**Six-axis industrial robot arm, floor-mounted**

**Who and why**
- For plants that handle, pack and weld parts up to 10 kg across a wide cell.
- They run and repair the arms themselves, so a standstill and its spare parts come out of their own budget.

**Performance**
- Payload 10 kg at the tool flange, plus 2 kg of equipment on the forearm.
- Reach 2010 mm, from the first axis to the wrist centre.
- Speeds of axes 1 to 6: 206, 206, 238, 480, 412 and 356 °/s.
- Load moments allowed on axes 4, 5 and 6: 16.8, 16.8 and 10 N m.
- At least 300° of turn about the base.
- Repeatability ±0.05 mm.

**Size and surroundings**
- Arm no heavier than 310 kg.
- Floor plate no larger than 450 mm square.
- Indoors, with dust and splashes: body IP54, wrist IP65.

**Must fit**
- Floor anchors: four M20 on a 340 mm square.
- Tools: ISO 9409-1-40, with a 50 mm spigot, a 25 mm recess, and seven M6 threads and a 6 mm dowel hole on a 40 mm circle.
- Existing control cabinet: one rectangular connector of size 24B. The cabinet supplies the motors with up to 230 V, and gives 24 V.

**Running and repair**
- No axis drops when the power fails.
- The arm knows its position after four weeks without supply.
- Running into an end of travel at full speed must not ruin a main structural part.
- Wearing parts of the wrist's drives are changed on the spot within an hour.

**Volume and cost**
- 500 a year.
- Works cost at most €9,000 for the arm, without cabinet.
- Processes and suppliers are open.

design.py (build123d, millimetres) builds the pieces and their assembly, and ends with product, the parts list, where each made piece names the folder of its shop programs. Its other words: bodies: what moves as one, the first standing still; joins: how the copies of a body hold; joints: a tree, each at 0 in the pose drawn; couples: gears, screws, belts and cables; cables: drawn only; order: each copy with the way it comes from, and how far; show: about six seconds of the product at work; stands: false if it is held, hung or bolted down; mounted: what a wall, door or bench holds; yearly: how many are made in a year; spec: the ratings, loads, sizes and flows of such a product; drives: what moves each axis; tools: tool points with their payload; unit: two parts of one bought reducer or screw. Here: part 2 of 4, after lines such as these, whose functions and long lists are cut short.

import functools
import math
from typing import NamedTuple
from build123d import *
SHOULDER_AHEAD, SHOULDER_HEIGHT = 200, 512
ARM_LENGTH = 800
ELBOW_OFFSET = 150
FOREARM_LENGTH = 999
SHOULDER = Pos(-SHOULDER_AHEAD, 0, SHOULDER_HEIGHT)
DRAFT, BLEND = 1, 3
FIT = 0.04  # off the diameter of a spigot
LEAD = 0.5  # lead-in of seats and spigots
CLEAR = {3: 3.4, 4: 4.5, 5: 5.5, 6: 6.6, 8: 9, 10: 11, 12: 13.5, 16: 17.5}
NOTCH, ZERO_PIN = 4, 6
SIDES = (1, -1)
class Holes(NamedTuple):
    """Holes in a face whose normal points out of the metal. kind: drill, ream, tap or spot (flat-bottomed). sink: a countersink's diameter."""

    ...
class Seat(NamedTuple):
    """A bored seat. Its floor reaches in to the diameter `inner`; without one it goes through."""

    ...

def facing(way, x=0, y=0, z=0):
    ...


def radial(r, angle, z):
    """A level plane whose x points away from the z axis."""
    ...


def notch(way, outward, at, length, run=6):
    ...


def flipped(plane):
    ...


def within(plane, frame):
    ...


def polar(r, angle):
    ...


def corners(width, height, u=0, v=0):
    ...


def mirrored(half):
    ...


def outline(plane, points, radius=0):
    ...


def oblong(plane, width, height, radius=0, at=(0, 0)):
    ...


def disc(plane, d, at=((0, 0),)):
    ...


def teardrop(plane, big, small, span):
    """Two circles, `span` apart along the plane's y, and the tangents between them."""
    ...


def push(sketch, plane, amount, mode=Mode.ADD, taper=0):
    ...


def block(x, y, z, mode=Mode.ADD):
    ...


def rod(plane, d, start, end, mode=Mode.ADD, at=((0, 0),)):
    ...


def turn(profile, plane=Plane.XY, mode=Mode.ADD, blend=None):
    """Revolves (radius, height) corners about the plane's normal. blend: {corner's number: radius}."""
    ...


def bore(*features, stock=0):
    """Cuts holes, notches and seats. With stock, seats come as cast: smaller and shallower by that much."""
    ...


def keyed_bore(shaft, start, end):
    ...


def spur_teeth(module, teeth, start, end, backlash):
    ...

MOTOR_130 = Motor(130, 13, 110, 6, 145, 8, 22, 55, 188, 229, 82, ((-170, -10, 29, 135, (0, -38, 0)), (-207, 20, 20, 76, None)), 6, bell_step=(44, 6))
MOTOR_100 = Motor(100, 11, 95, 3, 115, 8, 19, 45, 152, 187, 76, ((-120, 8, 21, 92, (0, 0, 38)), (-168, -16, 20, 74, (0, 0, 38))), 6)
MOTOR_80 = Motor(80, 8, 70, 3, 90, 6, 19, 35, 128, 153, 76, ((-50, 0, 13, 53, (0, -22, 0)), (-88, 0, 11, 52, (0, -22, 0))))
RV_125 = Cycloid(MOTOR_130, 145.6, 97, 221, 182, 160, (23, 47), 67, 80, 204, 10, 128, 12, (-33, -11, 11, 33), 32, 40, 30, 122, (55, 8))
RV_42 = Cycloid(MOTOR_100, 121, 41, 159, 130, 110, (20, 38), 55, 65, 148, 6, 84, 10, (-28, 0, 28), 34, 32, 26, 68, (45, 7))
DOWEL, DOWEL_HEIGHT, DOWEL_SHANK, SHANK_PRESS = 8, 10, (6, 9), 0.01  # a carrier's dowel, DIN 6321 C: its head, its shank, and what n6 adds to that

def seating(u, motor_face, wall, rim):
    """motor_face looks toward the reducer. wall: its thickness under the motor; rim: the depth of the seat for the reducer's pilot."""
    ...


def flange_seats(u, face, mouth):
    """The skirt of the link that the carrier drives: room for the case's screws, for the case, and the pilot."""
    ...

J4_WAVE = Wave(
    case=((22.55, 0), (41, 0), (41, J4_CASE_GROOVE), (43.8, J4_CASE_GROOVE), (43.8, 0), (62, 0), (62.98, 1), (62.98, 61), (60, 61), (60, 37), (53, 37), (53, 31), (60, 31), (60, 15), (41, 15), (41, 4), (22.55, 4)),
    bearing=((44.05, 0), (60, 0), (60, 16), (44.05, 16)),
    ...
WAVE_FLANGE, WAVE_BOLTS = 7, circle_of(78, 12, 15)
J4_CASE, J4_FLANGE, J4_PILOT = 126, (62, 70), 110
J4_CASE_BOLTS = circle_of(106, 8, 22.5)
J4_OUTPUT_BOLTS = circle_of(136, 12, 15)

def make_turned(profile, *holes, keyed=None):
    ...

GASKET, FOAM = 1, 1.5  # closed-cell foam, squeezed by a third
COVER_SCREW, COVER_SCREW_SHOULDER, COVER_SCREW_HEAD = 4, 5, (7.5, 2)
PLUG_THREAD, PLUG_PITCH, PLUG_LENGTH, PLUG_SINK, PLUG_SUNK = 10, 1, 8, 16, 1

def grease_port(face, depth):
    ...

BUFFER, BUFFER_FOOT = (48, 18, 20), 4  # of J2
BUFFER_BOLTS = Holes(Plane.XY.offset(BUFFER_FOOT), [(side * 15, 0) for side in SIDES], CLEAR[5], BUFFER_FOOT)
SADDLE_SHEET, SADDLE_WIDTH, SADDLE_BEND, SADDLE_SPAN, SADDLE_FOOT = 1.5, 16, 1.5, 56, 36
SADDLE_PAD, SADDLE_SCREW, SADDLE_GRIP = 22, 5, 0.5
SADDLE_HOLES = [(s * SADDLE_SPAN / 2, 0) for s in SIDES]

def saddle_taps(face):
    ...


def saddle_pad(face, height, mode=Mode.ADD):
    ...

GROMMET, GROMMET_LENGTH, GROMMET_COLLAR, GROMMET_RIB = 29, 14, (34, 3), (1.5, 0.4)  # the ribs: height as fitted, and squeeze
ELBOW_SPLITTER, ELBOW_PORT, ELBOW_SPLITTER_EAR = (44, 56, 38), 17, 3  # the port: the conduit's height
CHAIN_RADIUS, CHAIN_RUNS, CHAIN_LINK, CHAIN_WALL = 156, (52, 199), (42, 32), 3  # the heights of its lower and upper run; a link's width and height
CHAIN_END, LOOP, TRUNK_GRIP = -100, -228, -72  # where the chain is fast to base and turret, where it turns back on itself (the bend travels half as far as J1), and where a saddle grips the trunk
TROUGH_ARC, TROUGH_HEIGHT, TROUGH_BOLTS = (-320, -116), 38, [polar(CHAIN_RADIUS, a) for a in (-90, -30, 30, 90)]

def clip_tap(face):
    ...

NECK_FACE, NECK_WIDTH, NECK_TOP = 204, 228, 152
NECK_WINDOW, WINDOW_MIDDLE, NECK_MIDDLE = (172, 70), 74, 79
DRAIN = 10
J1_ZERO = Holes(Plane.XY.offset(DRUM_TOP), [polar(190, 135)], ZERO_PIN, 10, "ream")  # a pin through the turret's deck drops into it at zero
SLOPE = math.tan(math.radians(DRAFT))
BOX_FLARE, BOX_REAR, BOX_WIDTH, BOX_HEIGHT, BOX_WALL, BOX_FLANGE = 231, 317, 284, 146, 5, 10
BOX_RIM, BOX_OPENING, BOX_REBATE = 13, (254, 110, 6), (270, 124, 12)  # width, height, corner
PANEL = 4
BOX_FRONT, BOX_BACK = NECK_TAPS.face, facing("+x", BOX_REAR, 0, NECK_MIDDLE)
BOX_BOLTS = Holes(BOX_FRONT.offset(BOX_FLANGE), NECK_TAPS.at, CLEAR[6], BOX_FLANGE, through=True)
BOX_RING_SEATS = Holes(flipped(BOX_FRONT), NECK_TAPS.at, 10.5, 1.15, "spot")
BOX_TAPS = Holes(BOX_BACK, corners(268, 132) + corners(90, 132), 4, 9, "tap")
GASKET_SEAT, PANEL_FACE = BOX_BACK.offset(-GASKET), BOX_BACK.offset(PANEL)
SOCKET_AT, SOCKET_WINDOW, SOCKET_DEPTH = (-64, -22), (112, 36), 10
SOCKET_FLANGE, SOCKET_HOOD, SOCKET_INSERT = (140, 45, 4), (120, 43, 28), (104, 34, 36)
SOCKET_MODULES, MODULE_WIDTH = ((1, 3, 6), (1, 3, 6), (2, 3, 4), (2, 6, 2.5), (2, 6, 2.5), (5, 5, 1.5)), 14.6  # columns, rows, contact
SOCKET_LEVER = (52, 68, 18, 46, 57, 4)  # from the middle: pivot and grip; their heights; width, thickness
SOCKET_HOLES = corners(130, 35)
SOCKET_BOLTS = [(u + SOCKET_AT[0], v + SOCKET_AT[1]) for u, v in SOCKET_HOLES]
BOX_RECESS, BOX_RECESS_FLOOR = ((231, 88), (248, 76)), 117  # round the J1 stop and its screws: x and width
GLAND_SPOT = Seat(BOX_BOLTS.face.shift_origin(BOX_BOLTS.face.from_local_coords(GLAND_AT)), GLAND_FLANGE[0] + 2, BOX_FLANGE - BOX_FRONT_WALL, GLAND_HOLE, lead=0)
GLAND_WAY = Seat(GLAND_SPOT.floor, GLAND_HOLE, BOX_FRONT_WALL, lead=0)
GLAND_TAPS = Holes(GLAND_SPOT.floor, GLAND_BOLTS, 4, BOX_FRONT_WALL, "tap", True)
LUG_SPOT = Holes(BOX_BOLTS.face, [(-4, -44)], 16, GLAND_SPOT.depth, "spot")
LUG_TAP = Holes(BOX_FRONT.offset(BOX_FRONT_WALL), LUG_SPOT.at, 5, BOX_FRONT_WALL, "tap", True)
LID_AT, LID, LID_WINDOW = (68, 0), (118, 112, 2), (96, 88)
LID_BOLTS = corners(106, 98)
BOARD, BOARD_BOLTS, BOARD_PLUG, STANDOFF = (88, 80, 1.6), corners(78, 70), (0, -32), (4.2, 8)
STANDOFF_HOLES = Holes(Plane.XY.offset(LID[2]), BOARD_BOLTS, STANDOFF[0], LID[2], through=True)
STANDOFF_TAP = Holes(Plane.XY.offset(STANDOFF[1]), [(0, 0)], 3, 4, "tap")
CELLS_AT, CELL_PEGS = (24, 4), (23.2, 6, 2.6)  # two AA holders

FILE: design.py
def box_shell(inset, front, rear):
    rows = ((front, NECK_WIDTH + inset), (max(front, NECK_FACE) + 2, NECK_WIDTH + inset), (BOX_FLARE + inset / 2, BOX_WIDTH), (rear, BOX_WIDTH))
    narrow = lambda x: 2 * (inset + SLOPE * (BOX_REAR - x))
    with BuildPart() as shell:
        loft([oblong(facing("+x", x, 0, NECK_MIDDLE), width - narrow(x), BOX_HEIGHT - narrow(x), 4) for x, width in rows], ruled=True)
    return shell.part


def box_recess(wall):
    (knee, wide), (end, narrow) = BOX_RECESS
    rows = ((NECK_FACE - 10, wide + 2), (knee + wall / 2, wide), (end + wall, narrow))
    floor = lambda x: BOX_RECESS_FLOOR - wall + SLOPE * (x - end)
    with BuildPart() as recess:
        loft([oblong(facing("+x", x, 0, floor(x) + BOX_HEIGHT / 2), width + 2 * wall, BOX_HEIGHT, BLEND + wall) for x, width in rows], ruled=True)
    return recess.part


def box_body(stock=0):
    with BuildPart() as body:
        add(box_shell(0, NECK_FACE - stock, BOX_REAR + stock))
        add(box_recess(0), mode=Mode.SUBTRACT)
    return body.part


def box_room():
    with BuildPart() as room:
        add(box_shell(BOX_WALL, NECK_FACE + BOX_FLANGE, BOX_REAR - BOX_RIM))
        fillet(room.faces().filter_by(Axis.X).edges(), 2)
        add(box_recess(BOX_WALL), mode=Mode.SUBTRACT)
        push(oblong(BOX_BACK.offset(25), *BOX_OPENING), BOX_BACK, -45)
    return room.part


def make_connector_box():
    with BuildPart() as box:
        add(box_body())
        add(box_room(), mode=Mode.SUBTRACT)
        push(oblong(GASKET_SEAT, *BOX_REBATE), GASKET_SEAT, GASKET, Mode.SUBTRACT)
        bore(BOX_BOLTS, BOX_RING_SEATS, BOX_TAPS, GLAND_SPOT, GLAND_WAY, GLAND_TAPS, LUG_SPOT, LUG_TAP)
    return box.part


def make_box_gasket():
    with BuildPart() as gasket:
        with BuildSketch():
            RectangleRounded(BOX_REBATE[0] - 1, BOX_REBATE[1] - 1, BOX_REBATE[2])
            RectangleRounded(*BOX_OPENING, mode=Mode.SUBTRACT)
        extrude(amount=FOAM)
    return gasket.part


PANEL_TAPS = Holes(Plane.XY.offset(PANEL), SOCKET_BOLTS + [(u + LID_AT[0], v + LID_AT[1]) for u, v in LID_BOLTS], 4, PANEL, "tap", True)


def make_connector_plate():
    with BuildPart() as plate:
        with BuildSketch():
            RectangleRounded(BOX_WIDTH, BOX_HEIGHT, 4)
            for at, window in ((SOCKET_AT, SOCKET_WINDOW), (LID_AT, LID_WINDOW)):
                with Locations(at):
                    RectangleRounded(*window, 3, mode=Mode.SUBTRACT)
            with Locations(*BOX_TAPS.at):
                Circle(CLEAR[4] / 2, mode=Mode.SUBTRACT)
        extrude(amount=PANEL)
        bore(PANEL_TAPS)
    return plate.part


def make_socket():
    with BuildPart() as socket:
        for width, height, top in (SOCKET_FLANGE, SOCKET_HOOD, SOCKET_INSERT):
            push(oblong(Plane.XY, width, height, 3), Plane.XY, top)
        push(oblong(Plane.XY, SOCKET_WINDOW[0] - 4, SOCKET_WINDOW[1] - 4, 2), Plane.XY, -SOCKET_DEPTH)
        for k, (columns, rows, d) in enumerate(SOCKET_MODULES):
            middle = (k - (len(SOCKET_MODULES) - 1) / 2) * MODULE_WIDTH
            contacts = [(middle + (i - (columns - 1) / 2) * (MODULE_WIDTH - 2) / columns, (j - (rows - 1) / 2) * (SOCKET_INSERT[1] - 6) / rows) for i in range(columns) for j in range(rows)]
            bore(Holes(Plane.XY.offset(SOCKET_INSERT[2]), contacts, d, 8))
        pivot, grip, low, high, width, t = SOCKET_LEVER
        for side in SIDES:
            rod(facing("+y", side * pivot, 0, low), 2 * t, -width / 2, width / 2)
            cheek = [(side * (pivot - 6), low - 6), (side * (pivot + 6), low - 6), (side * grip, high - 14), (side * grip, high), (side * (grip - 18), high), (side * (pivot - 6), low + 6)]
            for y in (-width / 2, width / 2 - t):
                push(outline(Plane.XZ.offset(-y), cheek, 2), Plane.XZ, -t)
            block((side * (grip - 16), side * (grip - 8)), (t - width / 2, width / 2 - t), (high - t - 1, high - 1))
        bore(Holes(Plane.XY.offset(SOCKET_FLANGE[2]), SOCKET_HOLES, CLEAR[4], SOCKET_FLANGE[2]))
    return socket.part


def make_battery_lid():
    with BuildPart() as lid:
        with BuildSketch():
            RectangleRounded(*LID[:2], 5)
            with Locations(*LID_BOLTS):
                Circle(CLEAR[COVER_SCREW_SHOULDER] / 2, mode=Mode.SUBTRACT)
        extrude(amount=LID[2])
        bore(STANDOFF_HOLES)
    return lid.part


def make_lid_gasket():
    with BuildPart() as gasket:
        with BuildSketch():
            RectangleRounded(*LID[:2], 5)
            RectangleRounded(*LID_WINDOW, 3, mode=Mode.SUBTRACT)
            with Locations(*LID_BOLTS):
                Circle(COVER_SCREW_SHOULDER / 2, mode=Mode.SUBTRACT)
        extrude(amount=FOAM)
    return gasket.part


@functools.cache
def make_standoff():
    """Blind and self-clinching: its head sinks flush, and the sheet flows into a groove under it. Head and groove are"""
    with BuildPart() as standoff:
        rod(Plane.XY, STANDOFF[0], 0, STANDOFF[1])
        bore(STANDOFF_TAP)
    return standoff.part


def make_battery_board():
    with BuildPart() as board:
        with BuildSketch():
            Rectangle(*BOARD[:2])
            with Locations(*BOARD_BOLTS):
                Circle(1.6, mode=Mode.SUBTRACT)
            with Locations(*((side * CELL_PEGS[0], y - side * CELL_PEGS[1]) for y in CELLS_AT for side in SIDES)):
                Circle(CELL_PEGS[2] / 2, mode=Mode.SUBTRACT)
        extrude(amount=BOARD[2])
    return board.part


# ---------------------------------------------------------------- Turret
SKIRT_RADIUS, SKIRT_BOTTOM, TURRET_WALL, DECK, DECK_UNDERSIDE, RIM_TOP = 213, 212, 10, 235, 223, 246
TOWER_LEAN = ((SKIRT_BOTTOM, 1), (245, 3), (280, 14), (325, 34), (410, 70), (500, 102))  # height, how far it leans forward
TOWER_SKEW, TOWER_SIDE, TOWER_BLEND = 19, 67, 120
WALL_TOP, WALL_KNEE, WALL_RISE, WALL_END = 307, -38, 0.47, 62
WELL, WELL_WALL, WELL_FLOOR, WELL_TOP = 184, 12, 258, ((-70, 466), (70, 319))
SHOULDER_RADIUS, SHOULDER_RIM, SHOULDER_SEAM, SHOULDER_POCKET = 119, -35, 95, (222, 8)
SHOULDER_STEP = 0.5  # the drum is this much smaller where it stands out of the tower, toward the arm
J2_FACE, MOTOR_PAD = -52, 132
J1_FACE, J1_MOTOR_TURN = 265, 15
GREASE_ROOMS, MOTOR_WALL, CASE_RIM = (194, 210), 37, 38  # of J1 and J2; the thicker wall round the first feeds its rim as the casting freezes
J1_DRIVE = Plane((0, 0, J1_FACE), x_dir=(*polar(1, J1_MOTOR_TURN), 0), z_dir=(0, 0, -1))
J2_DRIVE = facing("+y", -SHOULDER_AHEAD, J2_FACE, SHOULDER_HEIGHT)
J1_SEATS, J2_SEATS = (seating(RV_125, face, MOTOR_WALL, CASE_RIM) for face in (J1_DRIVE, J2_DRIVE))
J2_SKIRT = Seat(J2_DRIVE.offset(SHOULDER_SEAM - J2_FACE), RV_125.outside + 2, SHOULDER_SEAM - J2_SEATS.pilot.face.origin.Y, RV_125.pilot, lead=0)
PAD_FACE, PAD_SIZE, PAD_MIDDLE, PAD_SPAN, PAD_HOLES = -223, (26, 77), 267, 92, 51
PAD_TAPS = Holes(facing("-y", 0, PAD_FACE, PAD_MIDDLE), corners(PAD_SPAN, PAD_HOLES), 8, 12, "tap")
RIB, RIB_AT, RIB_ENDS, RIB_BLEND = (30, 28), -217, (192, 310), 5
PORT_BOSS, PORT_BOSS_AT = (50, 56, 5), (10, 86)  # under the J2 motor
LEDGE_RADIUS, LEDGE_WIDTH, LEDGE_BOTTOM = 237, 220, 226
COVER_FRONT, COVER_WIDTH, COVER_TOP, COVER_RADIUS, COVER_WALL = 100, 300, 323, (238, 254), 5
COVER_EDGE, WELL_NOTCH = 7, WELL / 2 + WELL_WALL + 8
COVER_BOLTS = Holes(facing("-z", z=LEDGE_BOTTOM), [polar(226, a) for a in (-24, -9, 9, 24)], CLEAR[5], DECK - LEDGE_BOTTOM, through=True)
DECK_SLOT = Plane((148, -54, DECK_UNDERSIDE - 1), x_dir=(*polar(1, 58), 0), z_dir=(0, 0, 1)), (120, 44, 20)
SPLITTER_SEAT, TURRET_CLIP = Plane((152, 54, DECK), x_dir=(*polar(1, 35), 0), z_dir=(0, 0, 1)), facing("+z", -10, -152, DECK)
SPLITTER_TAPS = Holes(SPLITTER_SEAT, SADDLE_HOLES, SADDLE_SCREW, DECK - DECK_UNDERSIDE, "tap", True)
WELL_DRAIN = Holes(facing("+y", 0, WELL / 2 + WELL_WALL, WELL_FLOOR + DRAIN / 2 + 1), [(0, 0)], DRAIN, WELL_WALL + 1, through=True)
TURRET_SADDLE = Plane((58, 140, DECK + 14), x_dir=(*polar(1, 60), 0), z_dir=(0, 0, 1))
ZERO_BAR, ZERO_BLOCK = ((-9, 9), (2, 72), (112, 134)), ((-9, 9), (55, 72), (112, 152))
TIE_POST = ((82, -128), 30, 316)
TIE_LUG = ((-46, -26), (60, 100), (-143, -124))
STOP_PAD = (82, 128, 62, 22)  # on the lower arm: half width, distance from J2, length, depth
J2_RANGE, STOP_MARGIN = (-155, 100), 2
STOP_BLOCK = (56, 143)  # between the two buffers of J2: width of its faces, y of its end
J2_STOPS = [within(Plane((side * (STOP_PAD[0] + BUFFER[2]), STOP_BLOCK[1] - BUFFER[1] / 2, STOP_PAD[1] + 5), x_dir=(0, 0, 1), z_dir=(-side, 0, 0)), SHOULDER * Rot(0, end + side * STOP_MARGIN, 0)) for side, end in zip((-1, 1), J2_RANGE)]
J2_BUFFERS = [Holes(face, BUFFER_BOLTS.at, 5, 9, "tap") for face in J2_STOPS]
J2_ZERO = notch("+y", "+z", (-SHOULDER_AHEAD, SHOULDER_SEAM, SHOULDER_HEIGHT + SHOULDER_RADIUS - 0.5), 14)
DECK_ZERO = Holes(Plane.XY.offset(DECK), J1_ZERO.at, ZERO_PIN, DECK - DECK_UNDERSIDE, "ream", True)
DRIVER_TAPS = Holes(Plane((*polar(CHAIN_RADIUS, CHAIN_END), DECK), x_dir=(*polar(1, CHAIN_END + 90), 0), z_dir=(0, 0, 1)), SADDLE_HOLES, SADDLE_SCREW, DECK - DECK_UNDERSIDE, "tap", True)
GUIDE_TAPS = Holes(flipped(radial(0, sum(TROUGH_ARC) / 2, DECK_UNDERSIDE)), TROUGH_BOLTS, SADDLE_SCREW, DECK - DECK_UNDERSIDE, "tap", True)  # for the upper trough
J2_PORTS = [grease_port(within(facing("-x", -SHOULDER_RADIUS, 7), SHOULDER * Rot(0, 29, 0)), 15), grease_port(within(facing("-y", 11, SHOULDER_RIM + SHOULDER_POCKET[1] - PORT_BOSS[2], -89), SHOULDER), 18)]
J1_PORT = grease_port(facing("+z", *polar(79, J1_MOTOR_TURN + 90), WELL_FLOOR), WELL_FLOOR - J1_FACE + MOTOR_WALL)  # the inlet, beside the motor


def tower(inset):
    sections = []
    for z, lean in TOWER_LEAN:
        run = lean / math.cos(math.radians(TOWER_SKEW))
        with BuildSketch(Plane.XY.offset(z + (inset if z == TOWER_LEAN[-1][0] else 0))) as section:
            with Locations(polar(run / 2, 180 - TOWER_SKEW)):
                SlotCenterToCenter(run, 2 * (SKIRT_RADIUS - inset), rotation=-TOWER_SKEW)
        sections.append(section.sketch)
    with BuildPart() as solid:
        loft(sections)
    return solid.part


def turret_walls():
    far, top = 2 * SKIRT_RADIUS, SHOULDER_HEIGHT + 20
    with BuildPart() as trough:
        add(tower(TURRET_WALL))
        block((-far, far), (-far, far), (0, DECK), Mode.SUBTRACT)
        block((-far, -WELL / 2 + 8), (TOWER_SIDE - TURRET_WALL, TOWER_SIDE), (0, top), Mode.SUBTRACT)
    with BuildPart() as neck:
        add(tower(0))
        rod(facing("+y", -SHOULDER_AHEAD, 0, SHOULDER_HEIGHT), 2 * SHOULDER_RADIUS, SHOULDER_RIM, TOWER_SIDE)
        block((-far, -SHOULDER_AHEAD), (SHOULDER_RIM + 2, TOWER_SIDE), (DECK, top), Mode.INTERSECT)
        fillet(neck.edges().filter_by(lambda e: e.bounding_box().size.Y > TOWER_SIDE).filter_by(GeomType.BSPLINE).sort_by(Axis.Z)[-1], TOWER_BLEND)
    with BuildPart() as walls:
        add([tower(0), neck.part])
        add(trough.part, mode=Mode.SUBTRACT)
        block((-far, far), (TOWER_SIDE, far), (RIM_TOP, top), Mode.SUBTRACT)
        block((WALL_END, far), (-far, far), (DECK, top), Mode.SUBTRACT)
        rim = Plane.XZ.offset(-SHOULDER_RIM)
        push(outline(rim, [(far, WALL_TOP), (WALL_KNEE, WALL_TOP), (-far, WALL_TOP + WALL_RISE * (far + WALL_KNEE)), (-far, top), (far, top)]), rim, far, Mode.SUBTRACT)
        rod(Plane.XY, 2 * (SKIRT_RADIUS - TURRET_WALL), 0, DECK_UNDERSIDE, Mode.SUBTRACT)
    return walls.part


def motor_well():
    (x0, z0), (x1, z1) = WELL_TOP
    with BuildPart() as well:
        rod(Plane.XY, WELL + 2 * WELL_WALL, DECK - 1, z0)
        extrude(outline(Plane.XZ, [(x0, z0), (x1, z1), (WELL, z1), (WELL, z0)]), amount=WELL, both=True, mode=Mode.SUBTRACT)
    return well.part


@functools.cache
def turret_body(stock=0):
    with BuildPart() as ledge:
        rod(Plane.XY, 2 * LEDGE_RADIUS, LEDGE_BOTTOM, DECK)
        block((COVER_FRONT, LEDGE_RADIUS), (-LEDGE_WIDTH / 2, LEDGE_WIDTH / 2), (0, COVER_TOP), Mode.INTERSECT)
    shoulder = facing("+y", -SHOULDER_AHEAD, 0, SHOULDER_HEIGHT)
    floor, land, lip = SHOULDER_RIM + SHOULDER_POCKET[1], J1_SEATS.pilot.face.origin.Z, SHOULDER_RADIUS - SHOULDER_STEP
    with BuildPart() as body:
        add([turret_walls(), motor_well(), ledge.part])
        turn([(0, land - stock), (SHOULDER_RADIUS - 1.5, land - stock), (SHOULDER_RADIUS, DECK_UNDERSIDE + 1), (0, DECK_UNDERSIDE + 1)])
        turn([(0, SHOULDER_RIM), (SHOULDER_RADIUS, SHOULDER_RIM), (SHOULDER_RADIUS, TOWER_SIDE), (lip, TOWER_SIDE), (lip, SHOULDER_SEAM + stock), (0, SHOULDER_SEAM + stock)], shoulder, blend={1: 2})
        turn([(0, SHOULDER_RIM - 9), (SHOULDER_POCKET[0] / 2, SHOULDER_RIM - 9), (SHOULDER_POCKET[0] / 2, floor), (0, floor)], shoulder, Mode.SUBTRACT, {2: 4})
        push(oblong(shoulder.offset(J2_FACE - stock), MOTOR_PAD, MOTOR_PAD, 10), shoulder, floor - J2_FACE + stock + 1)
        for side in SIDES:
            push(oblong(PAD_TAPS.face.offset(stock), *PAD_SIZE, 10, (side * PAD_SPAN / 2, 0)), PAD_TAPS.face, -21 - stock)
            fillet(body.edges(Select.NEW), BLEND)
        foot = Plane.XY.offset(RIB_ENDS[0])
        push(oblong(foot, *RIB, 5, (RIB_AT, 0)), foot, RIB_ENDS[1] - RIB_ENDS[0])
        fillet(body.edges(Select.NEW).filter_by(lambda e: e.center().X < TURRET_WALL / 2 - SKIRT_RADIUS and e.center().Z > SKIRT_BOTTOM + 1), RIB_BLEND)
        push(oblong(shoulder.offset(floor), *PORT_BOSS[:2], 4, PORT_BOSS_AT), shoulder, -PORT_BOSS[2])
        for x, y, z in (ZERO_BAR, ZERO_BLOCK, TIE_LUG):
            block([u - SHOULDER_AHEAD for u in x], y, [w + SHOULDER_HEIGHT for w in z])
        rod(facing("+x", -SHOULDER_AHEAD, 30, SHOULDER_HEIGHT + ZERO_BAR[2][1] - 3), 26, -6, 6)
        root = Plane.XZ.offset(5 - TOWER_SIDE)
        ends = [face.origin + face.z_dir.cross(shoulder.z_dir) * side * STOP_BLOCK[0] / 2 for face in J2_STOPS for side in SIDES]
        for points, y in ((ends, STOP_BLOCK[1]), ([*(face.origin for face in J2_STOPS), shoulder.origin], SHOULDER_SEAM - 3)):
            push(outline(root, [(p.X, p.Z) for p in points]), shoulder, y - root.origin.Y)
        saddle_pad(TURRET_SADDLE, 15)
        push(oblong(DECK_SLOT[0], *DECK_SLOT[1]), Plane.XY, 20, Mode.SUBTRACT)
        rod(Plane.XY, TIE_POST[1], DECK - 1, TIE_POST[2], at=TIE_POST[:1])
    return body.part


def turret_room(stock=0):
    with BuildPart() as room:
        turn([(0, WELL_FLOOR), (WELL / 2, WELL_FLOOR), (WELL / 2, WELL_TOP[0][1] + 4), (WELL / 2 - 22, SHOULDER_HEIGHT - 14), (0, SHOULDER_HEIGHT - 14)])
        push(oblong(J1_DRIVE.offset(-stock), MOTOR_130.frame, MOTOR_130.frame, 20), J1_DRIVE, 20, Mode.SUBTRACT)
        for face, seats, d in zip((J1_DRIVE, J2_DRIVE), (J1_SEATS, J2_SEATS), GREASE_ROOMS):
            inner, land = RV_125.pilot / 2 - (stock or 1), RV_125.gap + RV_125.flange[0]
            eye = seats.passage.d / 2 - (stock or 1)
            turn([(0, -6), (eye, -6), (eye, MOTOR_WALL), (d / 2, MOTOR_WALL), (d / 2, land - CASE_RIM), (inner, land - CASE_RIM), (inner, land + 6), (0, land + 6)], face, blend={3: 6, 4: 6})
        rod(J2_SKIRT.face, J2_SKIRT.d - 2 * stock, stock - J2_SKIRT.depth, 6)
    return room.part


def make_turret():
    with BuildPart() as turret:
        add(turret_body())
        add(turret_room(), mode=Mode.SUBTRACT)
        bore(*J1_SEATS, *J2_SEATS, PAD_TAPS, COVER_BOLTS, *J2_BUFFERS, *J2_PORTS, J1_PORT, WELL_DRAIN, DECK_ZERO, J2_ZERO)
        bore(saddle_taps(TURRET_SADDLE), SPLITTER_TAPS, DRIVER_TAPS, GUIDE_TAPS, clip_tap(TURRET_CLIP))
    return turret.part


COVER_TAPS = Holes(facing("-z", z=DECK), COVER_BOLTS.at, 5, 10, "tap")


def cover_shell(inset, bottom):
    low, high = (r - inset for r in COVER_RADIUS)
    half, top = COVER_WIDTH / 2 - inset, COVER_TOP - inset
    with BuildPart() as shell:
        turn([(0, bottom), (low, bottom), (low, DECK), (high - 3, DECK + 45), (high, top), (0, top)] if bottom < DECK else [(0, bottom), (low, bottom), (high - 3, DECK + 45), (high, top), (0, top)])
        roof = Plane.XY.offset(top)
        loft([outline(roof.offset(-drop), mirrored([(COVER_FRONT - 2 * inset + SLOPE * drop, half - SLOPE * drop), (2 * high, half - SLOPE * drop)])) for drop in (0, top - bottom)], mode=Mode.INTERSECT)
        eaves = [e for e in shell.edges() if e.bounding_box().max.X > COVER_FRONT + 9 and e.bounding_box().min.Z > top - 0.1]
        rear_corners = [e for e in shell.edges() if e.center().X > COVER_FRONT + 9 and abs(e.center().Y) > half - 5 and e.bounding_box().size.Z > 1]
        fillet(eaves + rear_corners, 3 if inset else COVER_EDGE)
    return shell.part


def cover_body(stock=0):
    with BuildPart() as body:
        add(cover_shell(0, DECK - stock))
        rod(Plane.XY, 2 * WELL_NOTCH, DECK - 9, COVER_TOP, Mode.SUBTRACT)
    return body.part


def cover_room():
    with BuildPart() as room:
        add(cover_shell(COVER_WALL, DECK - 20))
        rod(COVER_TAPS.face, 20, -22, 9, Mode.SUBTRACT, COVER_TAPS.at)
    return room.part


def make_cable_cover():
    with BuildPart() as cover:
        add(cover_body())
        add(cover_room(), mode=Mode.SUBTRACT)
        bore(COVER_TAPS)
    return cover.part


# ---------------------------------------------------------------- Lower arm
ARM_FACE, ARM_CHAMFER, ARM_WALL = 124, 10, 9
ARM_FOOT, ARM_HEAD = 106, 83  # radii of its two ends
ARM_FLANK = ((75, 96), (150, 88), (260, 80), (400, 77), (600, 78), (720, 81))  # along the arm, half width
ARM_BACK = ((-125, 146), (-60, 164), (0, 187), (85, 230), (170, 249), (300, 240), (470, 231), (640, 218), (760, 187), (820, 165), (900, 146))  # along the arm, y
ELBOW_RADIUS, ELBOW_SEAM, HUB_BLEND = 90, 73, 10
J2_WEB, J3_WEB = 145, 136
ARM_SCOOPS = ((0, 85, 47, 140, J2_WEB), (ARM_LENGTH, 63, 46, -126, J3_WEB))  # centre, radii, span, floor. The upper one leaves 50 beside the saddle's pad, for the conduit's plug
CAPS_AT, CAP, CAP_SINK = (231, 571), (48, 5), 4
J3_LUG = ((72, 50, 699), (42, 18, 698), 77)  # root and tip (width, height, middle), y of the tip
J3_LUG_FLATS = (43, 103)  # where the pegs meet it: width across them, y of their ledge
J3_FACE = 12
J2_OUTPUT = facing("-y", 0, J2_FACE + RV_125.gap + RV_125.length, 0)
J3_OUTPUT = facing("-y", 0, J3_FACE + RV_42.gap + RV_42.length, ARM_LENGTH)
J2_HUB = flange_seats(RV_125, facing("-y", 0, SHOULDER_SEAM + 2, 0), SHOULDER_SEAM + 2 - J2_FACE - RV_125.gap)
J3_HUB = flange_seats(RV_42, facing("-y", 0, ELBOW_SEAM + 1, ARM_LENGTH), ELBOW_SEAM + 1 - J3_FACE - RV_42.gap)
J2_SPOTS = Holes(facing("+y", 0, J2_WEB, 0), RV_125.output_bolts, 21, 2, "spot")
J3_SPOTS = Holes(facing("+y", 0, J3_WEB, ARM_LENGTH), RV_42.output_bolts, 18, 2, "spot")
J2_BOLTS = Holes(J2_OUTPUT, RV_125.output_bolts, CLEAR[12], J2_WEB - J2_OUTPUT.origin.Y, through=True)
J3_BOLTS = Holes(J3_OUTPUT, RV_42.output_bolts, CLEAR[10], J3_WEB - J3_OUTPUT.origin.Y, through=True)
ARM_DOWELS = [Holes(face, u.dowel, DOWEL_SHANK[0], DOWEL_SHANK[1] + 1) for face, u in ((J2_OUTPUT, RV_125), (J3_OUTPUT, RV_42))]  # reamed to their floor
CAP_SEATS = [Seat(facing("-y", 0, ARM_FACE, z), CAP[0], CAP[1] + CAP_SINK, CAP[0] - 6, lead=1) for z in CAPS_AT]
ARM_SADDLES = [facing("+y", 0, J2_WEB + 6, 118), facing("+y", 0, 173, ARM_LENGTH - 126)]
ARM_OUTLETS = [Holes(h.face, [(0, 0)], 18, h.depth, through=True) for h in (J2_BOLTS.from_behind(), J3_BOLTS.from_behind())]  # to the carriers' grease plugs
ARM_ZEROS = [notch("-y", "+z", (0, J2_HUB[0].face.origin.Y, SHOULDER_RADIUS - 0.5), 14), notch("-y", "-z", (0, J3_LUG[2], J3_LUG[1][2] + J3_LUG[1][1] / 2 - 1), 2, 22)]


def arm_outline(y, inset):
    foot, head = ARM_FOOT - inset, ARM_HEAD - inset
    start = polar(foot, 7)
    with BuildSketch(Plane.XZ.offset(-y)) as sketch:
        with BuildLine():
            ThreePointArc((-start[0], start[1]), (0, -foot), start)
            for side in SIDES:
                Spline([(side * start[0], start[1]), *((side * (w - inset), z) for z, w in ARM_FLANK), (side * head, ARM_LENGTH)], tangents=[polar(1, 90 + 7 * side), (0, 1)])
            ThreePointArc((head, ARM_LENGTH), (0, ARM_LENGTH + head), (-head, ARM_LENGTH))
        make_face()
    return sketch.sketch


def arm_side(inset):
    with BuildSketch(Plane.YZ.offset(-150)) as sketch:
        with BuildLine():
            back = Spline([(y - inset, z) for z, y in ARM_BACK])
            Polyline(back @ 1, (0, ARM_BACK[-1][0]), (0, ARM_BACK[0][0]), back @ 0)
        make_face()
    return sketch.sketch


@functools.cache
def arm_body(stock=0):
    shoulder, elbow = facing("+y"), facing("+y", z=ARM_LENGTH)
    (root_w, root_h, root_z), (tip_w, tip_h, tip_z), tip = J3_LUG
    with BuildPart() as lug:
        face = Plane.XZ.offset(-ARM_FACE)
        push(oblong(face, root_w + 4 * BLEND, root_h + 4 * BLEND, 0, (0, root_z)), face, -2)
        loft([oblong(face.offset(-1), root_w, root_h, 4, (0, root_z)), oblong(Plane.XZ.offset(-tip), tip_w, tip_h, 4, (0, tip_z))])
        fillet(lug.edges(Select.NEW), BLEND)
        for side in SIDES:
            block((side * J3_LUG_FLATS[0] / 2, side * root_w), (tip, J3_LUG_FLATS[1]), (root_z - root_h, root_z + root_h), Mode.SUBTRACT)
    with BuildPart() as body:
        loft([arm_outline(ARM_FACE, ARM_CHAMFER), arm_outline(ARM_FACE + ARM_CHAMFER, 0), arm_outline(264, 3)], ruled=True)
        push(arm_side(0), Plane.YZ, 300, Mode.INTERSECT)
        fillet(body.faces().filter_by(GeomType.EXTRUSION).edges(), 8)
        mouth = J2_HUB[0].face.origin.Y - stock
        turn([(0, mouth), (SHOULDER_RADIUS, mouth), (SHOULDER_RADIUS, ARM_FACE - 1), (ARM_FOOT - 16, ARM_FACE + 22), (0, ARM_FACE + 22)], shoulder)
        mouth = J3_HUB[0].face.origin.Y - stock
        turn([(0, mouth), (ELBOW_RADIUS, mouth), (ELBOW_RADIUS, 104), (ARM_HEAD - 4, ARM_FACE + 12), (0, ARM_FACE + 12)], elbow)
        fillet(body.edges(Select.NEW).filter_by_position(Axis.Y, ARM_FACE - 0.1, ARM_FACE + 0.1), HUB_BLEND)
        add(lug.part)
        half, middle, length, depth = STOP_PAD
        for side in SIDES:
            block((side * half, side * 110), (ARM_FACE - 1, ARM_FACE + depth), (middle - length / 2, middle + length / 2), Mode.SUBTRACT)
    return body.part

def arm_room():
    """The hollow that carries the conduit, with its two mouths and its two core holes."""
    with BuildPart() as room:
        push(arm_outline(ARM_FACE + ARM_WALL + 3, ARM_WALL + 2), Plane.XZ, -130)
        push(arm_side(ARM_WALL), Plane.YZ, 300, Mode.INTERSECT)
        fillet([e for e in room.edges() if e.bounding_box().size.Z > ARM_LENGTH / 2], BLEND)
        block((-150, 150), (0, 300), (140, ARM_LENGTH - 116), Mode.INTERSECT)
        for centre, big, small, span, floor in ARM_SCOOPS:
            plane = Plane((0, floor, centre), x_dir=(-math.copysign(1, span), 0, 0), z_dir=(0, 1, 0))
            loft([teardrop(plane.offset(rise), big - SLOPE * rise, small - SLOPE * rise, abs(span)) for rise in (0, 275 - floor)])
        for face in ARM_SADDLES:
            saddle_pad(face, 45, Mode.SUBTRACT)
        for seat in CAP_SEATS:
            turn([(0, -20), (seat.inner / 2, -20), (seat.inner / 2, 0), (seat.inner / 2 - 1, 20), (0, 20)], seat.face)
    return room.part


def arm_hub_rooms(stock=0):
    with BuildPart() as rooms:
        for hub in (J2_HUB, J3_HUB):
            for seat in hub:
                rod(seat.face, seat.d - 2 * stock, stock - seat.depth, 2 * stock + 1)
            rod(hub[-1].floor, hub[-1].inner, -4, stock + 1)
    return rooms.part


def make_lower_arm():
    with BuildPart() as arm:
        add(arm_body())
        add([arm_room(), arm_hub_rooms()], mode=Mode.SUBTRACT)
        bore(J2_HUB[-1], J3_HUB[-1], J2_SPOTS, J3_SPOTS, J2_BOLTS, J3_BOLTS, *ARM_DOWELS, *CAP_SEATS, *map(saddle_taps, ARM_SADDLES), *ARM_OUTLETS, *ARM_ZEROS)
    return arm.part


CAP_PRESS = 0.08
CAP_PROFILE = [(0, 0), (CAP[0] / 2 - LEAD, 0), ((CAP[0] + CAP_PRESS) / 2, LEAD), ((CAP[0] + CAP_PRESS) / 2, CAP[1]), (0, CAP[1])]


def make_arm_cap():
    return make_turned(CAP_PROFILE)


# ---------------------------------------------------------------- Elbow housing
ELBOW_RIM, ELBOW_POCKET = 3, 162
ELBOW_NECK = ((-30, (-80, 80), (19, 66)), (12, (-106, 86), (7, 68)), (50, (-129, 74), (-12, 68)), (80, (-154, 60), (-33, 66)), (108, (-174, 46), (-52, 61)), (135, (-184, 32), (-62, 58)))  # z, x, y
NECK_BACK, NECK_BLEND, SHELF_EDGE = ((34, 94), (72, 52)), 18, -42  # the slope behind the J3 hub, as (x, z)
ROLL_FRONT, ROLL_REAR, ROLL_RADIUS, ROLL_CROWN = -196, -93, 76, (100, 98, 30)  # the cone's far end: x, radius, and how far its centre is raised
J4_FLOOR, J4_FACE, J4_CHAMBER = -135, -66, -101
J4_MODULE, J4_TEETH, J4_WIDTH, J4_BACKLASH = 1.5, (36, 48), 14, 0.08
J4_CENTRES = J4_MODULE * sum(J4_TEETH) / 2
ADAPTER, BULGE = 80, (72, -129)
J3_DRIVE = facing("+y", 0, J3_FACE, 0)
J3_MOTOR = Plane(J3_DRIVE.origin, x_dir=(-1, 0, 0), z_dir=J3_DRIVE.z_dir)
J3_ROOM, J3_WALL = 124, 26
J3_SEATS = seating(RV_42, J3_DRIVE, J3_WALL, RV_42.flange[0] + 1)
J3_SEATS = J3_SEATS._replace(pilot=J3_SEATS.pilot._replace(inner=J3_ROOM))
J3_MOTOR_SEAT = Seat(facing("-y", 0, J3_FACE - 2, 0), ELBOW_POCKET - 6, 2, MOTOR_100.spigot, lead=0)
J4_UNIT = facing("-x", J4_FLOOR, 0, ELBOW_OFFSET)
J4_DRIVE = Plane((J4_FACE, -J4_CENTRES, ELBOW_OFFSET), x_dir=(0, 0, -1), z_dir=(-1, 0, 0))
J4_GROOVE = Seat(facing("-x", ROLL_FRONT, 0, ELBOW_OFFSET), 146, 6, J4_CASE, lead=0)
J4_SEAT = Seat(J4_GROOVE.floor, J4_CASE, J4_FLOOR - J4_GROOVE.floor.origin.X, 80)
J4_WHEEL_ROOM = Seat(J4_UNIT, 80, J4_CHAMBER - J4_FLOOR, 0, lead=0)
J4_SPIGOT = Seat(flipped(J4_DRIVE), MOTOR_80.spigot, MOTOR_80.spigot_height + 1, 60, lead=0)
J4_PINION_ROOM = Seat(J4_SPIGOT.floor, 60, 53, 0, lead=0)
J4_MOTOR_TAPS = Holes(flipped(J4_DRIVE), MOTOR_80.bolts, 6, 14, "tap")
ROLL_BACK = facing("+x", ROLL_REAR, 0, ELBOW_OFFSET)
ROLL_POCKET = ((46, 71), (-31, 122))  # in the back of the J4 housing: radii, and angles from +y toward +z
# Of the eight screws of the J4 unit, four are set in that pocket, two on sealing rings in the pinion's room, and the two lowest from the back face.
J4_SPOTS = Holes(facing("+x", J4_PINION_ROOM.floor.origin.X, 0, ELBOW_OFFSET), [*J4_CASE_BOLTS[:5], J4_CASE_BOLTS[7]], 10.5, 5, "spot")
J4_LOW_SPOTS = Holes(ROLL_BACK, J4_CASE_BOLTS[5:7], 11, 1.5, "spot")
J4_BOLTS = [Holes(spots.face, spots.at, CLEAR[6], spots.face.origin.X - J4_FLOOR, through=True).from_behind() for spots in (J4_SPOTS, J4_LOW_SPOTS)]
SEALING_RING, SEALED = (6.2, 10, 1), (3, 4)  # DIN 7603, under these of the six short screws
J4_SEAL, J4_MOTOR_RING = (55, 7), (MOTOR_80.spigot, 1.5)
J4_SEAL_SEAT = Seat(J4_WHEEL_ROOM.floor, *J4_SEAL, 0)
J4_SHAFT_ROOM = Seat(J4_SEAL_SEAT.floor, 48, 6, 0, lead=0)
J4_RING_SEAT = Seat(J4_SPIGOT.face, J4_MOTOR_RING[0] + 4, 1.15, J4_SPIGOT.d, lead=0)
SLEEVE, SLEEVE_BORE, SLEEVE_COLLAR, SLEEVE_LENGTH, SLEEVE_BOSS = 35, GROMMET, (42, 4), 136, (66, 18)
KEEPER_SPOTS = Holes(ROLL_BACK.offset(SLEEVE_BOSS[1]), [(0, side * 25.5) for side in SIDES], 13, 1.5, "spot")  # two washers hold the sleeve's collar down
KEEPER_TAPS = Holes(KEEPER_SPOTS.face.offset(-KEEPER_SPOTS.depth), KEEPER_SPOTS.at, 4, 7.5, "tap")
SLEEVE_SPOT = Seat(KEEPER_SPOTS.face, SLEEVE_COLLAR[0] + 1, KEEPER_SPOTS.depth + SLEEVE_COLLAR[1], SLEEVE, lead=0)
SLEEVE_SEAT = Seat(SLEEVE_SPOT.floor, SLEEVE, SLEEVE_SPOT.floor.origin.X - J4_SHAFT_ROOM.floor.origin.X)
J3_RANGE, J3_CONTACT = (-86, 160), 20  # the angle between the arm's lug and a peg that it touches
PEG, PEG_SLEEVE, PEG_ROOT, PEG_LENGTH, PEG_SOCKET = 18, 30, 64, 25, 32
J3_PEGS = [facing("+y", x, PEG_ROOT, z) for x, z in (polar(107, end - 90 + side * (STOP_MARGIN + J3_CONTACT)) for end, side in zip(J3_RANGE, (-1, 1)))]
PEG_SPOTS = [Seat(peg.offset(6), PEG_SLEEVE + 2, 6, 0, lead=0) for peg in J3_PEGS]
PEG_SOCKETS = [Holes(peg, [(0, 0)], PEG, PEG_SOCKET, "ream") for peg in J3_PEGS]
PEG_WEB = (-28, 14), (27, PEG_ROOT + 3), (80, 122)  # under the second peg
ELBOW_CLIP = facing("+z", 9, 49, PEG_WEB[2][1])
J3_MARK = ((-8, 8), (56, 71), (-97, -86))
J4_MARK = (14, 83)  # width and top of the zero marks on both sides of the seam
ELBOW_ZEROS = [notch("+y", "-z", (0, J3_MARK[1][1], J3_MARK[2][0] + 0.5), J3_MARK[1][1] - J3_MARK[1][0]), notch("-x", "-y", (ROLL_FRONT, 0.5 - J4_MARK[1], ELBOW_OFFSET), 18)]
J3_PORT = grease_port(facing("-y", 0, J3_FACE, -61), J3_WALL)
J4_PORTS = [grease_port(within(facing("+y", -124, r), Pos(0, 0, ELBOW_OFFSET) * Rot(angle, 0, 0)), r - 38.5) for r, angle in ((85.5, 145), (81.5, 0))]
ELBOW_PAD = within(facing("+z", -132, 12, 91), Pos(0, 0, ELBOW_OFFSET) * Rot(-35, 0, 0))
ELBOW_WALL, NECK_ROOM, NECK_CORE = 9, (-34, 85), (54, 26, 8, (-100, 70))  # the hollow's rear end and top; its core's window: width, height, corner, x and z


@functools.cache
def elbow_body(stock=0):
    hub, (far, crown, lift), (top, foot) = facing("+y"), ROLL_CROWN, NECK_BACK
    with BuildPart() as body:
        loft([outline(Plane.XY.offset(z), [(x[0], y[0]), (x[1], y[0]), (x[1], y[1]), (x[0], y[1])], 14) for z, x, y in ELBOW_NECK])
        loft([disc(facing("+x", ROLL_FRONT, 0, ELBOW_OFFSET), 2 * ROLL_RADIUS), disc(facing("+x", far, 0, ELBOW_OFFSET), 2 * crown, [(0, lift)])])
        fillet(body.edges(Select.NEW), NECK_BLEND)
        turn([(0, 20), (BULGE[0] / 2, 20), (BULGE[0] / 2, J4_FACE - BULGE[1]), (0, J4_FACE - BULGE[1])], J4_DRIVE, blend={2: 3})
        fillet(body.edges(Select.NEW), BLEND)
        side = Plane.XZ.offset(-150)
        push(outline(side, [(ROLL_REAR, 300), (ROLL_REAR, top[1]), top, foot, (far + 1, foot[1]), (far + 1, 300)]), side, 300, Mode.SUBTRACT)
        block((ROLL_REAR, far), (-100, SHELF_EDGE), (0, top[1] + 5), Mode.SUBTRACT)
        if stock:
            rod(J4_GROOVE.face, 2 * ROLL_RADIUS - 1, -1, stock)
        turn([(0, ELBOW_RIM), (ELBOW_RADIUS, ELBOW_RIM), (ELBOW_RADIUS, ELBOW_SEAM + stock), (0, ELBOW_SEAM + stock)], hub, blend={1: 2})
        rod(hub, ELBOW_POCKET, -90, J3_MOTOR_SEAT.face.origin.Y, Mode.SUBTRACT)
        push(oblong(J4_DRIVE.offset(-stock), ADAPTER, ADAPTER, 3), J4_DRIVE, J4_FACE - ROLL_REAR + stock + 1)
        rod(ROLL_BACK, SLEEVE_BOSS[0], -1, SLEEVE_BOSS[1])
        for peg in J3_PEGS:
            rod(peg, PEG_SLEEVE, -12, 3)
        block(*PEG_WEB)
        block(*J3_MARK)
        block((ROLL_FRONT + 1, ROLL_FRONT + 18), (-J4_MARK[1], -70), (ELBOW_OFFSET - J4_MARK[0] / 2, ELBOW_OFFSET + J4_MARK[0] / 2))
        push(oblong(ELBOW_PAD, 2 * SADDLE_FOOT, ELBOW_SPLITTER[1] - 12, 8), ELBOW_PAD, -20)
        add(roll_pocket(), mode=Mode.SUBTRACT)
    return body.part


def roll_pocket():
    (inner, outer), (start, end), floor = *ROLL_POCKET, J4_SPOTS.face
    with BuildPart() as pocket:
        with BuildSketch(floor):
            with BuildLine():
                arcs = [CenterArc((0, 0), r, start, end - start) for r in (inner, outer)]
                for t in (0, 1):
                    Line(arcs[0] @ t, arcs[1] @ t)
            make_face()
            fillet(vertices(), BLEND)
        extrude(amount=ROLL_REAR - floor.origin.X + 1)
        rod(J4_PORTS[1].face, PLUG_SINK + 4, -J4_PORTS[1].depth, 0, Mode.SUBTRACT)
    return pocket.part


def neck_room(print_length=0):
    """The hollow between the J3 hub and the J4 housing, with the window that its core stands in."""
    hub, (rear, top), w = facing("+y"), NECK_ROOM, ELBOW_WALL
    with BuildPart() as room:
        loft([outline(Plane.XY.offset(z), [(x[0] + w + 2, y[0] + w + 1), (x[1], y[0] + w + 1), (x[1], y[1] - w), (x[0] + w + 2, y[1] - w)], 6) for z, x, y in ELBOW_NECK])
        block((-200, rear), (-100, 100), (24, top), Mode.INTERSECT)
        block((ROLL_REAR - w, 0), (-100, SHELF_EDGE + w), (0, top), Mode.SUBTRACT)
        turn([(0, -60), (ELBOW_POCKET / 2 + w, -60), (ELBOW_POCKET / 2 + w, J3_FACE + w - 2), (J3_ROOM / 2 + w, J3_FACE + J3_WALL), (J3_ROOM / 2 + w, 44), (RV_42.case_pcd / 2 + w, 52), (RV_42.case_pcd / 2 + w, 70), (0, 70)], hub, Mode.SUBTRACT)
        rod(J4_UNIT, J4_CASE + 2 * w, -w, 70, Mode.SUBTRACT)
        rod(J3_PEGS[0], PEG_SLEEVE + 6, -PEG_SOCKET - 10, 3, Mode.SUBTRACT)
        window = Plane.XZ.offset(-45)
        push(oblong(window, *NECK_CORE), window, -30 - print_length)
    return room.part


def elbow_rooms(stock=0):
    """The cored grease rooms of J3 and J4."""
    with BuildPart() as rooms:
        eye, land = J3_SEATS.passage.d / 2 - (stock or 1), ELBOW_SEAM - J3_FACE
        turn([(0, -6), (eye, -6), (eye, J3_WALL), (J3_ROOM / 2, J3_WALL), (J3_ROOM / 2, land + 6), (0, land + 6)], J3_DRIVE, blend={3: 5})
        rod(J3_PORT.face, PLUG_SINK, -J3_WALL - 9, -J3_WALL)
        rod(J4_UNIT, J4_WHEEL_ROOM.d - 2 * stock, stock - J4_WHEEL_ROOM.depth, stock + 1)
        for seat in (J4_SEAT, J4_PINION_ROOM):
            rod(seat.face, seat.d - 2 * stock, stock - seat.depth, 14 if stock else 0)
    return rooms.part


def make_elbow_housing():
    with BuildPart() as elbow:
        add(elbow_body())
        add([elbow_rooms(), neck_room()], mode=Mode.SUBTRACT)
        bore(J3_MOTOR_SEAT, *J3_SEATS, J4_GROOVE, J4_SEAT, J4_SEAL_SEAT, J4_SHAFT_ROOM, J4_SPIGOT, J4_RING_SEAT, SLEEVE_SPOT, SLEEVE_SEAT, *ELBOW_ZEROS)
        bore(J4_MOTOR_TAPS, J4_SPOTS, J4_LOW_SPOTS, *J4_BOLTS, KEEPER_SPOTS, KEEPER_TAPS, J3_PORT, *J4_PORTS, saddle_taps(ELBOW_PAD), clip_tap(ELBOW_CLIP))
        bore(*PEG_SPOTS, *PEG_SOCKETS)
    return elbow.part


PEG_PROFILE = [(0, -PEG_SOCKET), ((PEG - FIT) / 2 - LEAD, -PEG_SOCKET), ((PEG - FIT) / 2, LEAD - PEG_SOCKET), ((PEG - FIT) / 2, PEG_LENGTH - LEAD), ((PEG - FIT) / 2 - LEAD, PEG_LENGTH), (0, PEG_LENGTH)]


def make_stop_pin():
    """It is set in retaining compound, and twisted out when it has bent."""
    return make_turned(PEG_PROFILE)


# The J4 gears, along their shafts from the hub
PINION_HUB, PINION_LENGTH = 34, 48
WHEEL_HUB, WHEEL_LENGTH = 62, 26
GEAR_SCREW = 5
PINION_TAP = Holes(facing("+x", PINION_HUB / 2, 0, 16), [(0, 0)], GEAR_SCREW, 8, "tap", True)
WHEEL_TAP = Holes(facing("+x", WHEEL_HUB / 2, 0, 6), [(0, 0)], GEAR_SCREW, 9, "tap", True)


def make_spur_gear(teeth, hub, length, shaft, tap):
    with BuildPart() as gear:
        rod(Plane.XY, hub, 0, length - J4_WIDTH)
        spur_teeth(J4_MODULE, teeth, length - J4_WIDTH, length, J4_BACKLASH)
        keyed_bore(shaft, 0, length)
        bore(Seat(facing("-z"), shaft, length), tap)
    return gear.part


def make_j4_pinion():
    return make_spur_gear(J4_TEETH[0], PINION_HUB, PINION_LENGTH, MOTOR_80.shaft, PINION_TAP)


def make_j4_wheel():
    return make_spur_gear(J4_TEETH[1], WHEEL_HUB, WHEEL_LENGTH, J4_WAVE.shaft, WHEEL_TAP)


SLEEVE_SEATED, SLEEVE_PRESS = SLEEVE_SEAT.depth - 1, 0.06  # it goes in and comes out with 200 N
SLEEVE_PROFILE = [(SLEEVE_BORE / 2, -SLEEVE_LENGTH), (SLEEVE / 2 - 1, -SLEEVE_LENGTH), (SLEEVE / 2 - 0.5, LEAD - SLEEVE_LENGTH), (SLEEVE / 2 - 0.5, -SLEEVE_SEATED - 1), ((SLEEVE + SLEEVE_PRESS) / 2, -SLEEVE_SEATED), ((SLEEVE + SLEEVE_PRESS) / 2, 0),
                  (SLEEVE_COLLAR[0] / 2, 0), (SLEEVE_COLLAR[0] / 2, SLEEVE_COLLAR[1]), (SLEEVE_BORE / 2 + 1, SLEEVE_COLLAR[1]), (SLEEVE_BORE / 2, SLEEVE_COLLAR[1] - 1)]


def make_cable_sleeve():
    return make_turned(SLEEVE_PROFILE)


# ---------------------------------------------------------------- Forearm, along z from its root
FOREARM_ROOT = facing("-x", J4_FLOOR - J4_FLANGE[1])
TUBE_LENGTH, TUBE_WALL, TUBE_FLANGE = 561, 6, 20
TUBE = ((74.5, 0), (74.5, 30), (53, 122), (42.5, 452), (52.5, 478), (52.5, TUBE_LENGTH))  # radius, z
ROOT_BAND = (75, 15)  # a raised band at the root: radius, width
TUBE_SPIGOT = (46, 4)  # inside the screws, so that the faces bear all round them
TUBE_BOSSES, TUBE_BOSS_TOP, TUBE_BOSS = (193, 365), 64, (34, 16)
ROOT_PILOT = Seat(facing("-z"), J4_PILOT, 5, J4_PILOT - 8)
ROOT_TAPS = Holes(facing("-z"), J4_OUTPUT_BOLTS, 5, 14, "tap")
TUBE_TAPS = Holes(Plane.XY.offset(TUBE_LENGTH), corners(54, 30), 8, TUBE_FLANGE, "tap", True)
TUBE_RECESS = Seat(TUBE_TAPS.face.offset(TUBE_SPIGOT[1]), TUBE_SPIGOT[0] - 6, 11, GROMMET, lead=0)  # the leads bend in it, in front of their grommet
TUBE_EYE = Seat(TUBE_RECESS.floor, GROMMET, TUBE_FLANGE + TUBE_SPIGOT[1] - TUBE_RECESS.depth)
TUBE_DOWEL = Holes(TUBE_TAPS.face, [(0, 31)], 5, 10, "ream")
FOREARM_ZERO = notch("-z", "-x", (0.5 - J4_MARK[1], 0, 0), 19)
BOSS_TAPS = [Holes(facing("-y", 0, -TUBE_BOSS_TOP, z), [(s * 9, 0) for s in SIDES], 6, 10, "tap", sink=7) for z in TUBE_BOSSES]


def forearm_body(stock=0):
    spigot, end = (TUBE_SPIGOT[0] - FIT) / 2, TUBE_LENGTH + TUBE_SPIGOT[1]
    nose = [(TUBE[-1][0], end + stock), (0, end + stock)] if stock else [TUBE[-1], (spigot, TUBE_LENGTH), (spigot, end - LEAD), (spigot - LEAD, end), (0, end)]
    with BuildPart() as body:
        turn([(0, -stock), (TUBE[0][0], -stock), *TUBE[1:-1], *nose], blend={2: 70, 3: 200, 4: 40, 5: 12})
        rod(Plane.XY, 2 * ROOT_BAND[0], -stock, ROOT_BAND[1])
        for taps in BOSS_TAPS:
            root = taps.face.offset(-28)
            push(oblong(root, TUBE_BOSS[0] + 4, TUBE_BOSS[1] + 4, 9), root, 28, taper=3)
            fillet(body.edges(Select.NEW), BLEND)
        block((-J4_MARK[1], -70), (-J4_MARK[0] / 2, J4_MARK[0] / 2), (1, 19))
    return body.part


def forearm_room(stock=0):
    inner = [(r - TUBE_WALL, z) for r, z in TUBE]
    seat, eye = TUBE_LENGTH - TUBE_FLANGE, TUBE_EYE.d / 2 - stock
    with BuildPart() as room:
        turn([(0, -40), (ROOT_PILOT.inner / 2, -40), (ROOT_PILOT.inner / 2, 18), (inner[1][0] - 5, 26), (inner[1][0] - 3, inner[1][1] + 6), *inner[2:5], (inner[4][0], seat), (eye, seat), (eye, TUBE_LENGTH + 45), (0, TUBE_LENGTH + 45)],
             blend={5: 200, 6: 40, 8: 5})
    return room.part


def make_forearm():
    with BuildPart() as forearm:
        add(forearm_body())
        add(forearm_room(), mode=Mode.SUBTRACT)
        bore(ROOT_PILOT, ROOT_TAPS, TUBE_RECESS, TUBE_EYE, TUBE_TAPS, TUBE_DOWEL, *BOSS_TAPS, FOREARM_ZERO)
    return forearm.part


# ---------------------------------------------------------------- Wrist fork, about the wrist centre; +x points to the elbow
FORK_RADIUS, FORK_SHOULDER, FORK_REAR, FORK_TAIL = 53.5, 190, 224, 43
FORK_END = FOREARM_LENGTH + FOREARM_ROOT.origin.X - TUBE_LENGTH
CHEEK_GAP, NEAR_CHEEK, FAR_CHEEK, FORK_DRAFT = 67, -79, 86, 1.6
THROAT, SCOOP, J5_RANGE = (60, 88), (100, 5), 135
FORK_ROOM, FORK_WALL = (((72, 5), (95, 47), (188, 47), (217, 36)), (-57, 59)), 5
BELT_PITCH, BELT_WIDTH, BELT_BACK = 5, 9, 1.7  # HTD 5M, good for 160 N; the peaks of J5 and J6 pull with 87 and 65 N
PULLEY_TEETH, J5_BELT, J6_BELT = 30, (20, 475), (18, 365)  # teeth on the motor, belt length


def belt_centres(teeth, length):
    free = length - BELT_PITCH * (PULLEY_TEETH + teeth) / 2
    step = BELT_PITCH * (PULLEY_TEETH - teeth) / math.pi
    return round((free + math.sqrt(free**2 - 2 * step**2)) / 4, 1)


J5_UNIT = facing("-y", 0, 75, 0)
J5_DRIVE = Plane((belt_centres(*J5_BELT), 67, 0), x_dir=(0, 0, 1), z_dir=(0, 1, 0))
J6_DRIVE = Plane((belt_centres(*J6_BELT), -65, 0), x_dir=(0, 0, 1), z_dir=(0, -1, 0))
MOTOR_PLATE, PLATE_TRAVEL = 5, 2
J5_PLATE = ((44, -22), (44, 12), (31, 31), (-31, 31), (-44, 12), (-44, -22), (-31, -31), (31, -31))
J6_PLATE = ((38, -25), (38, 21), (-38, 21), (-38, -25))
J5_PLATE_TAPS = Holes(J5_DRIVE, corners(76, 20, 0, -5), 4, 8, "tap", True)
J6_PLATE_TAPS = Holes(J6_DRIVE, corners(62, 20, 0, -6), 4, 8, "tap", True)
J5_POCKET = Seat(facing("+y", 0, FAR_CHEEK, 0), 88, FAR_CHEEK - J5_UNIT.origin.Y, 70, lead=0)
J5_SEAT = Seat(J5_POCKET.floor, 70, J5_UNIT.origin.Y - CHEEK_GAP)
J5_TAPS = Holes(J5_POCKET.floor, WAVE_BOLTS, 3, J5_SEAT.depth, "tap", True)
SUPPORT = (60, 78, 10)  # ball bearing 6812
SUPPORT_PLAY, SUPPORT_RING = 0.04, (SUPPORT[1], 1.5)  # its outer ring floats, on an O-ring that seals it and keeps it from creeping
SUPPORT_SEAT = Seat(facing("-y", 0, NEAR_CHEEK, 0), SUPPORT[1] + SUPPORT_PLAY, -NEAR_CHEEK - CHEEK_GAP)
SUPPORT_GROOVE = Seat(SUPPORT_SEAT.face.offset(-7), SUPPORT[1] + 2.4, 2, lead=0)
COVER_SCREWS = mirrored([polar(48, 135), (60, 48), (140, 48), (214, 39)])  # sunk in the covers' rims, so that a belt is changed from outside
CHEEK_TAPS = [Holes(seat.face, COVER_SCREWS, 4, 8.1, "tap") for seat in (J5_POCKET, SUPPORT_SEAT)]  # no deeper than the screws need, so that they stay blind in the near cheek
# The wrist is screwed on from its own room. A straight driver reaches the screws through four plugged holes in the throat; later, a ratchet does through the J5 motor's window.
# They are drawn to 20 N m, 14 kN each: 100 MPa under their washers, on A356 in T6, with the forearm's face right behind.
FORK_SPOT = Seat(facing("-x", FORK_ROOM[0][-1][0] - 6.5), 80, 8, TUBE_SPIGOT[0], lead=0)
FORK_PILOT = Seat(facing("+x", FORK_END), TUBE_SPIGOT[0], FORK_END - FORK_SPOT.floor.origin.X)
FORK_BOLTS = Holes(FORK_SPOT.floor, TUBE_TAPS.at, CLEAR[8], FORK_PILOT.depth, through=True)
ACCESS_TAPS, ACCESS_RECESS, ACCESS_BOSS = Holes(facing("-x", 89), TUBE_TAPS.at, PLUG_THREAD, PLUG_LENGTH, "tap", True, PLUG_PITCH), 14, 24
FORK_DOWEL = Holes(FORK_PILOT.face, [(u, -v) for u, v in TUBE_DOWEL.at], TUBE_DOWEL.d, 7, "ream")
HATCHES = [(facing("-y", 185, NEAR_CHEEK), 62, 60), (facing("+y", 116, FAR_CHEEK), 42, 60)]  # under the covers, in front of the plugs of the J5 and the J6 motor
FORK_ZERO = notch("+y", "+z", (0, FAR_CHEEK, FORK_RADIUS - 0.5), FAR_CHEEK - CHEEK_GAP)
WRIST_PAD = Holes(facing("-z", 192, 0, -61), [(0, s * 15) for s in SIDES], 6, 9, "tap")
WRIST_COVER_HEIGHT, WRIST_COVER_EAR, WRIST_COVER_THREAD = 17, 3, 7
WRIST_COVER_CROWN = ((0, 0), (4.5, 1.5), (9, 5), (13.5, 11.5), (WRIST_COVER_HEIGHT, 22))  # height, how far it is set in
WRIST_COVER_ROOM = ((-9, 10), (5, 11), (10.5, 16), (13.5, 25))
FORK_NECK = ((FORK_SHOULDER, 60), (218, 71), (230, 59))  # x, half width


def fork_outline(plane, inset=0):
    r, rear = FORK_RADIUS - inset, FORK_REAR - min(inset, 0.7 * inset)
    with BuildSketch(plane) as sketch:
        with BuildLine():
            ThreePointArc((0, r), (-r, 0), (0, -r))
            Polyline((0, -r), (FORK_SHOULDER, -r), (rear, inset - FORK_TAIL), (rear, FORK_TAIL - inset), (FORK_SHOULDER, r), (0, r))
        make_face()
        fillet(sketch.vertices().group_by(Axis.X)[-2], 40)
        fillet(sketch.vertices().group_by(Axis.X)[-1], 11)
    return sketch.sketch


def scoops(wall=0):
    """Room for the nose at both ends of its swing."""
    for side in SIDES:
        rod(Plane((SCOOP[1], 0, 0), z_dir=Rot(0, side * J5_RANGE, 0).x_axis.direction * -1), SCOOP[0] + 2 * wall, 0, 160, Mode.SUBTRACT)
